# Doorway pull-up bar

**Who and why**
- People who train at home, often in rented rooms, want pull-ups without drilling into the wall.
- It is a bar that goes up in a door frame without screws and comes down by hand.

**What it must do**
- Carry a 110 kg user at any hand position. No bar or arm may bend for good at 1.5 times that load.
- Offer three hand positions: wide, close, and palms facing. Each has a soft grip at least 75 mm long and no more than 45 mm thick.
- Stay put if knocked while nobody hangs from it.
- Turned over on the floor, serve for push-ups, with the hands at least 160 mm up.

**What it must fit**
- Door openings 610 to 740 mm wide.
- Door frames 120 to 160 mm deep, measured over the trims on both sides.
- Trims 70 mm wide that stand 20 to 25 mm out from the wall, at the sides and over the door.
- It may touch painted trim and wall only with soft or smooth surfaces.

**Size and mass**
- Packed, no piece longer than 550 mm.
- 2 kg or less, since the user lifts it overhead every time.

**Making and selling**
- 100,000 a year, sold as a cheap product.
- The maker's trade is tubular household goods. The shop cannot reduce or flare the ends of tubes.
- The buyer finishes the assembly at home, with tools from the box.

**Surroundings**
- Dry indoor rooms, sweaty hands, daily use.

# The design

## What the doorway gives us

The top edge of the head trim is a ledge 20 to 25 mm deep. The side trims in the next room give something to push against. From the wall above the ledge to the face of the far side trims is 120 − 25 = 95 mm at least, and 160 − 20 = 140 mm at most.

The user weighs 1,080 N, or 540 N on each side.

## Hanging by leverage

| Choice | Option | At the brief's limits | Result |
|---|---|---|---|
| Hold | Strut jammed between the jambs | With friction of 0.3, needs 1,080 / (2 × 0.3) = 1,800 N of thrust before anyone hangs | Rejected |
| | Frame hooked over the trim | Thrust grows with the load | Chosen |
| Long bar | One piece | 890 mm of tube | Too long to pack |
| | Two halves | 485 mm each with cap | Chosen |
| Bar wall, 25 mm tube | 1.5 mm | At worst 268 MPa, yields at 1.32 times the user | Rejected |
| | 2 mm | At worst 214 MPa over the section at the bolt hole, 1.7 times; more at the hole's rims | Chosen |
| Joint insert | 2 mm wall | 317 MPa, 1.1 times | Rejected |
| | 4.4 mm wall | 204 MPa, 1.7 times | Chosen |
| Ledge bar | Steel tube | 0.37 kg; touches the wall along a line, bolt heads proud | Rejected |
| | Ribbed moulding | Flat face, sunk heads | Chosen |

A cross bar lies on the ledge. Two arms run from it under the door head to a long bar, whose padded ends press on the side trims. The user's weight tries to turn the frame about the ledge, and the pads stop it.

Upright, the cross bar's lower edge and the pads are 160 mm apart. On shallower door frames the long bar swings in, and the frame leans 6° at 140 mm and about 16° at 95 mm. The cross bar's face is therefore raked 8°, so that it lies flat within that range.

## The handles push hardest on the pads

The handles reach furthest from the wall. Their grips centre 275 mm in front of the cross bar's face, and the pads act 194 mm below the ledge. Each pad takes 540 × 275 / 194 ≈ 760 N. This is for an upright frame; leaning lowers it.

- **Long bar:** on the widest opening the middle of the side trim is 212.5 mm outside the arm, so 760 N × 0.2125 m ≈ 161 N·m. The section modulus is 754 mm³ at the bolt hole, which gives 214 MPa. The wide grip loads the hole less: 540 N × 0.065 m = 35 N·m down and 520 N × 0.2125 m = 110 N·m across make about 169 MPa on the net section. S235 would yield at 1.1 times the user, so the tubes are S355.
- **Arm:** the worst point of the bend is 154 mm below the ledge, so 760 N × 0.154 m plus a little from the vertical load makes about 120 N·m. A 25 × 2 tube has 770 mm³, which gives about 156 MPa. The bend also flattens a little under load. Wall × bend radius / mean tube radius² is 2 × 90 / 11.5² = 1.36, and the stress in the wall rises by 1.8 / 1.36^(2/3) = 1.47 at most, to 229 MPa. At 1.5 times the user that is 343 MPa, against the 355 MPa of S355, with the wall still counted at its full 2 mm. A 1.4 mm wall would reach about 590 MPa by the same sum, and is estimated to keep a set of 0.02 mm.

## Joining the bar without a reduced end

A turned steel spigot, 100 mm long with a 12 mm bore, joins the halves. One end is knurled and pressed in at the factory. The other slides in with 0.15 mm of play on the diameter. The seam sits 25 mm off centre, so the half with the spigot showing is as long as the plain half. No pin is needed: each half is bolted to an arm, and the cross bar ties the arms together.

## One bolt for four crossings

Each crossing has one M8 × 60 button-head bolt, a waved spring washer and a domed lock nut, since the lower threads are near the user's head. The crossed tubes settle on the rims of their holes, 24.3 mm between centres. The cross bar holds each leg 30 mm behind its face and sinks the bolt head 5.5 mm. The bolts then enter their nuts by 9.9 mm below and 9.7 mm above. Both pass the nylon ring, which ends at 8.9 mm.

## Staying up, coming down, standing on the floor

A loose Z-shaped strip is pushed in behind the head trim. Its shelf lies under a 3 mm notch in the cross bar, and its upright leg stands in front of the bar. Lifting the frame 13 mm frees it. The 90 mm bend leaves more than 50 mm of lift at the deepest door frame.

Turned over, the arms stand on their feet and handle ends as two arches. Legs 225 mm high keep the cross bar about 3.5 mm off the floor; 5 mm less and it would touch first.

## Pieces, materials and processes

| Piece | Material | Process and what it asks |
|---|---|---|
| Bar halves | S355 tube 25 × 2 | Saw, drill, ream the inner ends clear of the weld seam, powder coat |
| Spigot | S355 | Turn from thick tube, knurl, zinc plate; a lead at both ends |
| Arms | S355 tube 25 × 2 | Draw bend at one radius, pierce clear of the bend, powder coat |
| Cross bar | PP-GF30 | Injection mould; open back, even walls, 1° draft |
| Grips and pads | NBR foam | Extrude and cut; 23 mm bore stretched over 25 mm tube |
| End caps, handle caps, feet | TPE | Injection mould; cored shanks, ribs along the pull |
| Safety wedge, spanner | S355 strip | Stamp, tumble the edges smooth, zinc plate |
| Bolts, washers, nuts, 5 mm hexagon key | Steel | Bought |

At 100,000 a year the moulds and dies pay for themselves.

## Order of assembly

At the factory:
1. Press the spigot into its half.
2. Slide the foam onto the bar halves and arms.
3. Press in the caps and feet.

At home:
1. Join the halves.
2. Lay the arms on top and bolt them through.
3. Bolt the cross bar to the legs.
4. Tighten each nut until its spring washer lies flat. The tubes are empty and would dent if it were forced.

## Check against the brief

- **110 kg, no lasting bend at 1.5 times:** not shown yet. The arms' bends reach 343 of 355 MPa before the thinning by draw bending is counted, and the rims of their lower bolt holes, which take 540 N × 0.0875 m = 47 N·m, aren't worked out. Both sums are due before release; above 355 MPa the arms need a thicker wall. The long bar is to be tested. The tubes' sections yield at about 1.7 times. The rims of the long bar's bolt holes are estimated to reach some 295 MPa with the user on the wide grips. If these grips sat 65 mm further out, the moment down at the hole would be 70 N·m instead of 35 N·m. The 35 N·m between them are 45 MPa on the full tube's 770 mm³, and a hole at least triples that, so the rims would reach 410 to 430 MPa and yield under the user. At 1.5 times the user the rims yield even with the grips where they are, at about 440 MPa, so the lasting bend this leaves has to be worked out, and the long bar is to be tested for it, and the arms with it. If any bend stays, the bar needs a thicker wall or stronger steel. Life is estimated at 30,000 full hangs or more, and needs a fatigue test.
- **Cross bar's strength:** to be tested; estimated at 33 MPa in the saddles.
- **Grips:** met, at 85 to 105 mm long and 36 to 40 mm thick. The wide grips end 300 mm from the middle, and the trim starts at 305 mm on the narrowest opening. If they sat 65 mm further out, the side trim would be only 5 mm behind them on openings under about 730 mm and leave no room for fingers. The hands are 515 mm apart on the wide grips.
- **Openings of 610 to 740 mm:** met. The side trims lie 305 to 375 mm from the middle at 610, and 370 to 440 mm at 740. The pads are 145 mm long and run from 300 to 445 mm, so they cover the whole trim at both. Pads of 80 mm would have only 10 mm on the trim at 610. Trims wider than 75 mm on a 740 mm opening would meet the end caps before the pads.
- **Depth of 120 to 160 mm:** met, leaning 16° to 6°.
- **Knocks:** the wedge overlaps the cross bar by about 8 mm at the steepest lean; to be tested.
- **Push-ups:** met at the top of the arches, 188 mm high.
- **Soft or smooth contact:** met by the foam pads and the plastic cross bar with its rounded edges. The wedge is stamped steel pushed in against paint. Its edges are tumbled smooth, but it may still scratch; to be tested.
- **Longest packed piece:** met, 485 mm.
- **Tools from the box:** met; the 5 mm key fits the bolts, and the spanner's 13.3 mm rings fit the 13 mm nuts.
- **2 kg:** missed, at about 3.0 kg. The long bar (1.01), arms (1.25) and spigot (0.18) alone weigh 2.4 kg. A 1.5 mm bar wall would save 0.24 kg but its section would yield at 1.32 times the user, and 1.4 mm arms would save 0.35 kg but keep a set, so I keep the strength. Will the buyer accept this weight, or pay for tubes of stronger steel or aluminium? Those would need their walls, bends and bolt holes worked out anew.
- **Cheap product:** not costed; the pieces have to be priced before release.
- **Sweaty hands, daily use:** not shown. The grips are foam held only by its stretch, so their wear and their hold on the tube when damp need a trial.

## Not to be hung from yet

The model that follows doesn't have lighter tubes; they wait for the buyer's word. The sums still due for the long bar and arms, and the tests of these and of the cross bar, hold up its release, since a bar that cracks drops its user. So do the wedge's tests, since it keeps the frame up when knocked and touches paint. The pricing and the grips' trial are due before release too.

design.py (build123d, millimetres) builds the pieces and their assembly, and ends with product, the parts list, where each made piece names the folder of its shop programs.

FILE: design.py
"""Doorway pull-up bar, lever type: a bolted tube frame that hangs on the door trim."""
from math import hypot, radians, sqrt, tan

from build123d import *


# Welded precision tube
TUBE_D = 25
BAR_WALL, ARM_WALL = 2, 2  # 110 kg on the handles bend the bar with 160 N m and an arm with 120, whose bend flattens and needs the wall
BAR_BORE, ARM_BORE = TUBE_D - 2 * BAR_WALL, TUBE_D - 2 * ARM_WALL
HOLE = 8.5  # clearance for M8

# Long bar, along x, in two halves
BAR_END = 445
SEAM_X = 25
SOCKET_L = 55  # both inner ends are reamed to the bore's size, which clears the tube's inner seam

SPIGOT_L, SPIGOT_BORE = 100, 12
SPIGOT_PLAY, SPIGOT_TIGHT = 0.15, 0.05  # in the left and in the right half
SPIGOT_LEAD, SPIGOT_CHAMFER = 3, 0.8
KNURL_L = 35  # straight knurl on the pressed end, clear of the seam

# Arms, measured from the point where they cross the long bar
ARM_X = 385 / 2
HANDLE_L = 140
LEG_Y = 230  # leaves 160 between the cross bar and the pads, for the deepest door frame
LEG_H = 225  # turned over, the frame stands on its feet, with the cross bar clear of the floor
BEND_R = 90  # clears the head trim while the cross bar is lifted over the wedge
CROSS_Z = 190

# Foam: extruded NBR tube
FOAM_BORE = TUBE_D - 2  # stretched onto the tube
PAD_D, PAD_L = 50, 145  # covers the side trims on all openings, and keeps the outer grips clear of them
GRIP_D = 40
OUTER_L = 85
INNER_L, INNER_X = 88, 68
HANDLE_GRIP_D, HANDLE_GRIP_L = 36, 105
ARCH_D, ARCH_Y, ARCH_Z = 34, 40, 105

# Domed plugs: diameter and height of the head
END_CAP = (60, 15)
HANDLE_CAP = (38, 9)
FOOT = (31, 7)
CAP_RIM = 1.5
DIMPLE_D, DIMPLE_DEEP = 11, 1
CAP_WALL = 2.4
CAP_SHANK, FOOT_SHANK, SHANK_PLAY, SHANK_WALL = 28, 22, 0.2, 1.8
BEADS, BEAD_R, BEAD_LEAD, BEAD_SQUEEZE = 12, 1, 3, 0.7  # half-round ribs along the shank, which stand beyond the tube's bore
WEB, WEBS = 1.2, 8

# Cross bar
CROSS_L, CROSS_H, CROSS_T, CROSS_R = 450, 40, 20, 6
CROSS_EDGE = 2
RAKE = 8  # the face lies flat on a usual wall as the frame leans, which keeps its lower edge on the trim
NOTCH_L, NOTCH_DEEP, NOTCH_RAMP = 100, 3, 6
LABEL_L, LABEL_H, LABEL_DEEP = 325, 22, 1
SINK_D, SINK_DEEP = 15, 5.5  # widened to sink the M8 heads under the face that meets the wall
CROSS_WALL, CROSS_FACE = 2.5, 3.2
RIB, RIB_H, RIB_PITCH, RIBS = 1.2, 14, 40, 8
BOSS_D, SADDLE_WEB = 14, 2.4  # the boss lies under the whole head of the bolt
SADDLE_Z = 30  # from the face to the leg, so that one bolt length fits all four joints
CHEEK_L, CHEEK_T, CHEEK_Y, CHEEK_H = 26, 3, 18, 35  # the cheeks rise from the top and bottom walls
DRAFT, RIB_DRAFT = 1, 0.5

# Fasteners: ISO 7380 M8 x 60 of class 10.9, DIN 137 B M8, DIN 986 M8
BOLT_D, BOLT_L, HEAD_D, HEAD_H, HEAD_RIM, HEAD_FLAT = 8, 60, 14, 4.4, 0.7, 6.4
KEY_AF, KEY_DEEP = 5, 2.6
WASHER_D, WASHER_BORE, WASHER_T = 15, 8.4, 0.8  # thin, so that the bolt passes through the nut's nylon ring
NUT_AF, NUT_HEX, NUT_COLLAR, NUT_THREAD = 13, 6.5, 12.5, 8.9  # the collar holds the nylon ring
NUT_H, NUT_DOME, NUT_CAP = 14, 9.2, 0.4  # the hollow cap leaves 1.9 beyond the bolt's tip

# Safety wedge, which stays behind the door trim, ring spanner and ISO 2936 hexagon key: packed loose
WEDGE_T, WEDGE_W, WEDGE_R = 1, 20, 1.5
WEDGE_SHELF = 26  # room for the cross bar, which leans 16 degrees on the shallowest door frame
WEDGE_UP, WEDGE_DOWN = 16, 40  # a lift of 13 frees the cross bar
WEDGE_POINT, WEDGE_TIP, WEDGE_CORNER = 16, 3, 2
SPANNER_T, SPANNER_L, SPANNER_W, SPANNER_R = 2.5, 70, 13, 5
RING_D, RING_AF = 26, NUT_AF + 0.3  # both rings fit the nuts' ISO 272 hexagon, half a flat apart
KEY_LONG, KEY_SHORT, KEY_R = 85, 33, 8

# Places that follow from the sizes
TUBE_R = TUBE_D / 2
BAR_Z = END_CAP[0] / 2  # the end caps are the lowest points
ARM_Z = BAR_Z + 2 * sqrt(TUBE_R**2 - HOLE**2 / 8)  # the crossed tubes bear on the rims of their holes
FACE_Y = LEG_Y - TUBE_R - SADDLE_Z
RAKED = Plane.XY.rotated((RAKE, 0, 0))  # the cross bar's face
UP = (Align.CENTER, Align.CENTER, Align.MIN)
DOWN = (Align.CENTER, Align.CENTER, Align.MAX)


def make_arm():
    with BuildPart() as arm:
        with BuildLine(Plane.YZ):
            FilletPolyline((-HANDLE_L, 0), (LEG_Y, 0), (LEG_Y, LEG_H), radius=BEND_R)
        with BuildSketch(Plane.XZ.offset(HANDLE_L)):
            Circle(TUBE_R)
            Circle(ARM_BORE / 2, mode=Mode.SUBTRACT)
        sweep()
        with Locations(Location(), Location((0, LEG_Y, CROSS_Z), (90, 0, 0))):
            Cylinder(HOLE / 2, 2 * TUBE_D, mode=Mode.SUBTRACT)
    return arm.part


def bar_half(start, end, bolt_x):
    """A straight tube along x, with an upright bolt hole."""
    with BuildPart() as half:
        with BuildSketch(Plane.YZ.offset(start)):
            Circle(TUBE_R)
            Circle(BAR_BORE / 2, mode=Mode.SUBTRACT)
        extrude(amount=end - start)
        with Locations((bolt_x, 0, 0)):
            Hole(HOLE / 2)
    return half.part


def make_socket_half():
    return bar_half(-BAR_END, SEAM_X, -ARM_X)


def make_spigot_half():
    return bar_half(SEAM_X, BAR_END, ARM_X)


def make_spigot():
    """Along x, with the seam at 0: the sliding end at -x, the pressed end at +x."""
    end, bore, slide, press = SPIGOT_L / 2, SPIGOT_BORE / 2, (BAR_BORE - SPIGOT_PLAY) / 2, (BAR_BORE + SPIGOT_TIGHT) / 2
    with BuildPart() as spigot:
        with BuildSketch():
            Polygon((-end, bore), (end, bore), (end, press - SPIGOT_CHAMFER), (end - SPIGOT_LEAD, press), (1, press), (0, slide),
                    (SPIGOT_LEAD - end, slide), (-end, slide - SPIGOT_CHAMFER), align=None)
        revolve(axis=Axis.X)
    return spigot.part


def foam_tube(d, length):
    """A length of foam tube along z."""
    with BuildPart() as foam:
        Cylinder(d / 2, length, align=UP)
        Hole(FOAM_BORE / 2)
    return foam.part


def make_end_pad():
    return foam_tube(PAD_D, PAD_L)


def make_outer_grip():
    return foam_tube(GRIP_D, OUTER_L)


def make_inner_grip():
    return foam_tube(GRIP_D, INNER_L)


def make_handle_grip():
    return foam_tube(HANDLE_GRIP_D, HANDLE_GRIP_L)


def make_arch_grip():
    """Foam tube as fitted: it is straight until it takes the curve of the arm."""
    with BuildPart() as grip:
        with BuildLine(Plane.YZ):
            FilletPolyline((ARCH_Y, 0), (LEG_Y, 0), (LEG_Y, ARCH_Z), radius=BEND_R)
        with BuildSketch(Plane.XZ.offset(-ARCH_Y)):
            Circle(ARCH_D / 2)
            Circle(FOAM_BORE / 2, mode=Mode.SUBTRACT)
        sweep()
    return grip.part


def plug(d, h, tube_bore, length, hollow=0):
    """A dome on a ribbed shank, along z, cored out from behind to the diameter hollow; the tube ends at z = 0."""
    rim, dimple, shank, crest = d / 2, DIMPLE_D / 2, (tube_bore - SHANK_PLAY) / 2, tube_bore / 2 + BEAD_SQUEEZE
    centre = (dimple**2 + h**2 - rim**2 - CAP_RIM**2) / (2 * (h - CAP_RIM))
    dome = hypot(dimple, h - centre)
    tip, roof, lean = shank - length * tan(radians(RIB_DRAFT)), h - DIMPLE_DEEP - CAP_WALL, h * tan(radians(DRAFT))
    with BuildPart() as cap:
        with BuildSketch(Plane.XZ):
            with BuildLine():
                Polyline((rim, CAP_RIM), (rim, 0), (shank, 0), (tip, -length), (shank - SHANK_WALL, -length), (tip - SHANK_WALL, roof),
                         (0, roof), (0, h - DIMPLE_DEEP), (dimple - 0.3, h - DIMPLE_DEEP), (dimple, h))
                RadiusArc((dimple, h), (rim, CAP_RIM), dome)
            make_face()
        revolve()
        with PolarLocations(crest - BEAD_R, BEADS):
            Cone(BEAD_R - shank + tip, BEAD_R, length - BEAD_LEAD, align=DOWN)
            with Locations((0, 0, BEAD_LEAD - length)):
                Cone(BEAD_R - BEAD_SQUEEZE, BEAD_R - shank + tip, BEAD_LEAD, align=DOWN)
        if hollow:
            with BuildPart(mode=Mode.SUBTRACT):
                with BuildSketch(Plane.XZ) as pocket:
                    with Locations((0, centre)):
                        Circle(dome - CAP_WALL)
                    Polygon((crest + 0.1, 0), (hollow / 2, 0), (hollow / 2 - lean, h), (crest + lean, h), align=None, mode=Mode.INTERSECT)
                    fillet(pocket.vertices().sort_by(Axis.Y)[-1], CAP_WALL / 4)
                revolve()
                for k in range(WEBS // 2):
                    with BuildSketch():
                        Rectangle(d, WEB, rotation=k * 360 / WEBS)
                    extrude(amount=h, taper=-RIB_DRAFT, mode=Mode.SUBTRACT)
    return cap.part


def make_end_cap():
    return plug(*END_CAP, BAR_BORE, CAP_SHANK, hollow=PAD_D - 1)


def make_handle_cap():
    return plug(*HANDLE_CAP, ARM_BORE, CAP_SHANK, hollow=HANDLE_GRIP_D - 1)


def make_foot():
    return plug(*FOOT, ARM_BORE, FOOT_SHANK)


def rib(length, width, top):
    """A drafted rib of the cross bar."""
    with BuildPart() as blade:
        with BuildSketch():
            Rectangle(length, width)
        extrude(amount=top, taper=RIB_DRAFT)
    return blade.part


def make_cross_bar():
    """The bolts lie along z, and y is up; the raked face meets the wall, and the ribbed back is open toward +z."""
    low, notch, lean = -CROSS_H / 2, NOTCH_L / 2, tan(radians(RIB_DRAFT))
    bolts, slope = [(-ARM_X, 0), (ARM_X, 0)], CROSS_H / 2 * tan(radians(RAKE)) + 1
    with BuildSketch(Plane((0, 0, CROSS_T + slope), x_dir=(-1, 0, 0), z_dir=(0, 0, -1))) as outline:
        RectangleRounded(CROSS_L, CROSS_H, CROSS_R)
        Polygon((-notch, low), (notch, low), (notch - NOTCH_RAMP, low + NOTCH_DEEP), (NOTCH_RAMP - notch, low + NOTCH_DEEP),
                align=None, mode=Mode.SUBTRACT)
        fillet(outline.vertices().filter_by_position(Axis.X, -notch, notch), CROSS_R)
    with BuildPart() as room:
        extrude(offset(outline.sketch, -CROSS_WALL, mode=Mode.PRIVATE), CROSS_T + 2 * slope, taper=DRAFT)
        split(bisect_by=RAKED.offset(CROSS_FACE))
        add(rib(CROSS_L, RIB, RIB_H), mode=Mode.SUBTRACT)
        with GridLocations(RIB_PITCH, 0, RIBS, 1):
            add(rib(RIB, CROSS_H, RIB_H), mode=Mode.SUBTRACT)
        fillet([edge for floor in room.faces().filter_by(RAKED) for edge in floor.edges()], CROSS_WALL / 4)
    with BuildPart() as bar:
        extrude(outline.sketch, CROSS_T + 2 * slope, taper=DRAFT)
        split(bisect_by=RAKED.offset(CROSS_T), keep=Keep.BOTTOM)
        add(room, mode=Mode.SUBTRACT)
        # at each bolt: a cup for its head, then a boss and two cheeks on a web, which saddle the leg
        for d, top in ((SINK_D + 2 * CROSS_WALL, SINK_DEEP + CROSS_FACE), (BOSS_D, CHEEK_H)):
            with Locations(bolts):
                Cone(d / 2 + top * lean, d / 2, top, align=UP)
        with Locations(bolts):
            add(rib(SADDLE_WEB, 2 * CHEEK_Y, CHEEK_H))
            with Locations((0, -CHEEK_Y), (0, CHEEK_Y)):
                add(rib(CHEEK_L, CHEEK_T, CHEEK_H))
        split(bisect_by=RAKED)
        fillet(bar.faces().filter_by(RAKED).sort_by(Axis.Z)[0].edges(), CROSS_EDGE)
        with Locations(bolts):
            with Locations((0, 0, SADDLE_Z + TUBE_R)):
                Cylinder(TUBE_R, CROSS_H, rotation=(90, 0, 0), mode=Mode.SUBTRACT)
            with Locations((0, 0, SINK_DEEP)):
                Cone(SINK_D / 2 + CROSS_T * lean, SINK_D / 2, CROSS_T, align=DOWN, mode=Mode.SUBTRACT)
            with Locations((0, 0, CROSS_T)):  # the hole is narrowest where its two core pins meet
                for turn in (0, 180):
                    Cone(HOLE / 2, HOLE / 2 + CROSS_T * lean, CROSS_T, rotation=(turn, 0, 0), align=UP, mode=Mode.SUBTRACT)
        with BuildSketch(RAKED):
            RectangleRounded(LABEL_L, LABEL_H, 1)
        extrude(amount=LABEL_DEEP, dir=(0, 0, 1), mode=Mode.SUBTRACT)
    return bar.part


def make_wedge():
    """The shelf lies on z = 0; the pointed leg goes down at -y, the leg that retains the cross bar up at +y."""
    y, x = WEDGE_SHELF / 2, WEDGE_W / 2
    with BuildPart() as wedge:
        with BuildSketch(Plane.YZ):
            with BuildLine():
                FilletPolyline((-y, -WEDGE_DOWN), (-y, WEDGE_T / 2), (y, WEDGE_T / 2), (y, WEDGE_UP), radius=WEDGE_R + WEDGE_T / 2)
            trace(line_width=WEDGE_T)
        extrude(amount=x, both=True)
        with BuildSketch(Plane.XZ) as shape:
            Polygon((-x, WEDGE_UP), (-x, WEDGE_POINT - WEDGE_DOWN), (-WEDGE_TIP / 2, -WEDGE_DOWN), (WEDGE_TIP / 2, -WEDGE_DOWN),
                    (x, WEDGE_POINT - WEDGE_DOWN), (x, WEDGE_UP), align=None)
            fillet(shape.vertices().group_by(Axis.Y)[-1], WEDGE_CORNER)
        extrude(amount=WEDGE_SHELF, both=True, mode=Mode.INTERSECT)
    return wedge.part


def make_spanner():
    with BuildPart() as spanner:
        with BuildSketch() as outline:
            Rectangle(SPANNER_W, SPANNER_L)
            for side, turn in ((-1, 0), (1, 30)):
                with Locations((0, side * SPANNER_L / 2)):
                    Circle(RING_D / 2)
                    RegularPolygon(RING_AF / 2, 6, major_radius=False, rotation=turn, mode=Mode.SUBTRACT)
            fillet([v for v in outline.vertices() if abs(abs(v.X) - SPANNER_W / 2) < 0.01], SPANNER_R)
        extrude(amount=SPANNER_T)
    return spanner.part


def make_key():
    with BuildPart() as key:
        with BuildLine():
            FilletPolyline((0, 0), (KEY_LONG - KEY_AF / 2, 0), (KEY_LONG - KEY_AF / 2, KEY_SHORT - KEY_AF / 2), radius=KEY_R)
        with BuildSketch(Plane.YZ):
            RegularPolygon(KEY_AF / 2, 6, major_radius=False)
        sweep()
    return key.part


def make_bolt():
    with BuildPart() as bolt:
        with BuildSketch(Plane.XZ):
            with BuildLine():
                Polyline((HEAD_D / 2, HEAD_RIM), (HEAD_D / 2, 0), (BOLT_D / 2, 0), (BOLT_D / 2, -BOLT_L), (0, -BOLT_L), (0, HEAD_H), (HEAD_FLAT / 2, HEAD_H))
                RadiusArc((HEAD_FLAT / 2, HEAD_H), (HEAD_D / 2, HEAD_RIM), HEAD_D / 2)
            make_face()
        revolve()
        chamfer(bolt.faces().sort_by(Axis.Z)[0].edges(), 0.6)
        with BuildSketch(Plane.XY.offset(HEAD_H)):
            RegularPolygon(KEY_AF / 2, 6, major_radius=False)
        extrude(amount=-KEY_DEEP, mode=Mode.SUBTRACT)
    return bolt.part


def make_washer():
    """A waved ring, 3 high when free, pressed flat."""
    with BuildPart() as washer:
        Cylinder(WASHER_D / 2, WASHER_T, align=UP)
        Hole(WASHER_BORE / 2)
    return washer.part


def make_nut():
    with BuildPart() as nut:
        with BuildSketch():
            RegularPolygon(NUT_AF / 2, 6, major_radius=False)
        extrude(amount=NUT_HEX)
        Cylinder(NUT_COLLAR / 2, NUT_THREAD + NUT_CAP, align=UP)
        for r, mode in ((NUT_DOME / 2, Mode.ADD), (NUT_DOME / 2 - NUT_CAP, Mode.SUBTRACT)):
            with Locations((0, 0, NUT_THREAD)):
                Cylinder(r, NUT_H - NUT_DOME / 2 - NUT_THREAD, align=UP, mode=mode)
            with Locations((0, 0, NUT_H - NUT_DOME / 2)):
                Sphere(r, arc_size1=0, align=UP, mode=mode)
        Cylinder(BOLT_D / 2, NUT_THREAD, align=UP, mode=Mode.SUBTRACT)
    return nut.part


if __name__ == "__main__":
    arm, arch, handle_grip, handle_cap, foot = make_arm(), make_arch_grip(), make_handle_grip(), make_handle_cap(), make_foot()
    pad, outer, inner, end_cap = make_end_pad(), make_outer_grip(), make_inner_grip(), make_end_cap()
    bolt, washer, nut = make_bolt(), make_washer(), make_nut()
    arms = [Pos(side * ARM_X, 0, ARM_Z) for side in (-1, 1)]
    ends = [Location((0, 0, BAR_Z), (0, side * 90, 0)) for side in (-1, 1)]  # z runs outward along the long bar
    tips = [place * Location((0, -HANDLE_L, 0), (90, 0, 0)) for place in arms]
    heads = [place * Pos(0, 0, TUBE_R) for place in arms]
    heads += [place * Location((0, FACE_Y + SINK_DEEP, CROSS_Z), (90, 0, 0)) for place in arms]
    seats = [place * Location((0, 0, BAR_Z - ARM_Z - TUBE_R), (180, 0, 0)) for place in arms]
    seats += [place * Location((0, LEG_Y + TUBE_R, CROSS_Z), (-90, 0, 0)) for place in arms]
    assembly = Compound(children=[
        Pos(0, 0, BAR_Z) * make_socket_half(),  # Socket half-1
        Pos(0, 0, BAR_Z) * make_spigot_half(),  # Spigot half-1
        Pos(SEAM_X, 0, BAR_Z) * make_spigot(),  # Spigot-1
        *[end * Pos(0, 0, INNER_X) * inner for end in ends],  # Inner grip
        *[end * Pos(0, 0, BAR_END - PAD_L - OUTER_L) * outer for end in ends],  # Outer grip
        *[end * Pos(0, 0, BAR_END - PAD_L) * pad for end in ends],  # End pad
        *[end * Pos(0, 0, BAR_END) * end_cap for end in ends],  # End cap
        *[place * arm for place in arms],  # Arm
        *[place * arch for place in arms],  # Arch grip
        *[tip * Pos(0, 0, -HANDLE_GRIP_L) * handle_grip for tip in tips],  # Handle grip
        *[tip * handle_cap for tip in tips],  # Handle cap
        *[place * Pos(0, LEG_Y, LEG_H) * foot for place in arms],  # Foot
        Plane((0, FACE_Y, ARM_Z + CROSS_Z), x_dir=(-1, 0, 0), z_dir=(0, 1, 0)).location * make_cross_bar(),  # Cross bar-1
        *[head * bolt for head in heads],  # Bolt
        *[seat * washer for seat in seats],  # Spring washer
        *[seat * Pos(0, 0, WASHER_T) * nut for seat in seats],  # Dome nut
        Location((-420, -170, WEDGE_W / 2), (0, 90, 0)) * make_wedge(),  # Safety wedge-1
        Location((-330, -170, 0), (0, 0, 90)) * make_spanner(),  # Spanner-1
        Location((-290, -195, KEY_AF / 2), (0, 0, 180)) * make_key(),  # Hex key-1
    ])

    def made(name, material, finish):
        return {name: {"folder": name.lower().replace(" ", "_"), "material": material, "finish": finish}}

    def put(copy, way, travel):
        return {"put": [copy], "from": way, "travel": travel}

    def half_steps(n, out):
        return [put(f"Inner grip-{n}", out, BAR_END), put(f"Outer grip-{n}", out, BAR_END),
                put(f"End pad-{n}", out, 2 * PAD_L), put(f"End cap-{n}", out, 50)]

    def arm_steps(n):
        return [{"put": [f"Arm-{n}"]}, {"put": [f"Arch grip-{n}"], "along": f"Arm-{n}"}, put(f"Handle grip-{n}", [0, -1, 0], HANDLE_L),
                put(f"Handle cap-{n}", [0, -1, 0], 50), put(f"Foot-{n}", [0, 0, 1], 50)]

    def bolt_steps(numbers, way):
        back = [-v for v in way]
        return [{"put": [f"{name}-{n}" for n in numbers], "from": side, "travel": travel}
                for name, side, travel in (("Bolt", way, BOLT_L + 10), ("Spring washer", back, 20), ("Dome nut", back, 20))]

    FOAM = ["Inner grip", "Outer grip", "End pad", "Arch grip", "Handle grip"]
    halves = [(1, "Socket half-1"), (2, "Spigot half-1")]
    loose = ["Safety wedge-1", "Spanner-1", "Hex key-1"]
    USER = 1080  # newtons: 110 kg
    # the frame is a lever: with the user on the handles, the trim pushes back on each pad, which bends the long bar about z
    PAD_FORCE = round(USER / 2 * (FACE_Y + HANDLE_L - HANDLE_GRIP_L / 2) / (ARM_Z - BAR_Z + CROSS_Z - CROSS_H / 2), -1)
    TRIM_X = (740 + 70) / 2  # the middle of the side trim on the widest opening, where the pad force bends the bar most
    hands = [("Spigot half-1", [BAR_END - PAD_L - OUTER_L / 2, 0, BAR_Z]), ("Socket half-1", [-INNER_X - INNER_L / 2, 0, BAR_Z]),
             ("Arm-1", [-ARM_X, HANDLE_GRIP_L / 2 - HANDLE_L, ARM_Z])]
    product = {
        "name": "Doorway pull-up bar",
        "yearly": 100000,

        "pieces": {
            **made("Socket half", "structural steel S355", "grey paint"),  # the paint on the tubes is a powder coat
            **made("Spigot half", "structural steel S355", "grey paint"),
            **made("Spigot", "structural steel S355", "zinc steel"),
            **made("Arm", "structural steel S355", "grey paint"),
            **made("Cross bar", "PP-GF30", "grey plastic"),
            **{name: piece for grip in FOAM for name, piece in made(grip, "foam", "black foam").items()},
            **made("End cap", "TPE", "black rubber"),
            **made("Handle cap", "TPE", "black rubber"),
            **made("Foot", "TPE", "black rubber"),
            **made("Safety wedge", "structural steel S355", "zinc steel"),
            **made("Spanner", "structural steel S355", "zinc steel"),
            "Bolt": {"bought": f"ISO7380 M8x{BOLT_L}", "finish": "zinc steel"},  # tightened until the spring washer lies flat
            "Spring washer": {"bought": "spring washer M8, DIN 137 B, 8.4 x 15 x 0.8, pressed flat", "material": "spring steel", "finish": "zinc steel", "grams": 0.8},
            "Dome nut": {"bought": "self-locking domed cap nut M8, DIN 986, nylon insert", "material": "zinc steel", "finish": "zinc steel", "grams": 6,
                         "threads": [{"male": False, "d": BOLT_D, "pitch": 1.25, "from": [0, 0, 0], "to": [0, 0, NUT_THREAD]}]},
            "Hex key": {"bought": f"hexagon key {KEY_AF} mm, ISO 2936", "material": "steel", "finish": "blackened steel", "grams": 19},
        },
        "bodies": {"frame": []},
        "joins": [
            ["Spigot-1", "Spigot half-1", "press"],  # knurled, and pressed in after both are coated
            # the foam holds by its stretch and the caps by their soft ribs
            *[[f"{name}-{n}", half, "press"] for n, half in halves for name in ("Inner grip", "Outer grip", "End pad", "End cap")],
            *[[f"{name}-{n}", f"Arm-{n}", "press"] for n in (1, 2) for name in ("Arch grip", "Handle grip", "Handle cap", "Foot")],
        ],
        "order": [
            {"put": ["Spigot half-1"]},
            put("Spigot-1", [-1, 0, 0], SPIGOT_L),
            *half_steps(2, [1, 0, 0]),
            {"group": "left half", "steps": [{"put": ["Socket half-1"]}, *half_steps(1, [-1, 0, 0])]},
            put("@left half", [-1, 0, 0], SPIGOT_L),
            {"group": "left arm", "steps": arm_steps(1)},
            put("@left arm", [0, 0, 1], 60),
            {"group": "right arm", "steps": arm_steps(2)},
            put("@right arm", [0, 0, 1], 60),
            *bolt_steps((1, 2), [0, 0, 1]),
            put("Cross bar-1", [0, -1, 0], 60),
            *bolt_steps((3, 4), [0, -1, 0]),
            {"put": loose, "from": [0, 0, 1], "travel": 80},
        ],
        "stands": False,
        # nothing is fixed: the cross bar rests on the top trim, and the pads lean on the side trims across the wall
        "mounted": ["Cross bar-1", "End pad-1", "End pad-2"],
        "beside": loose,  # in use the wedge sits behind the top trim, under the notch

        # the hands bear on the foam grips, and these on the tubes named here
        "carries": [{"on": pair, "newtons": USER} for pair in (["Socket half-1", "Spigot half-1"], ["Arm-1", "Arm-2"])],
        "spec": {"size": [920, None, None], "grams": 3000,
                 "loads": [{"on": copy, "newtons": USER / 2, "way": [0, 0, -1], "at": at} for copy, at in hands]
                 + [{"on": "Spigot half-1", "newtons": PAD_FORCE, "way": [0, -1, 0], "at": [TRIM_X, 0, BAR_Z]}]},
    }
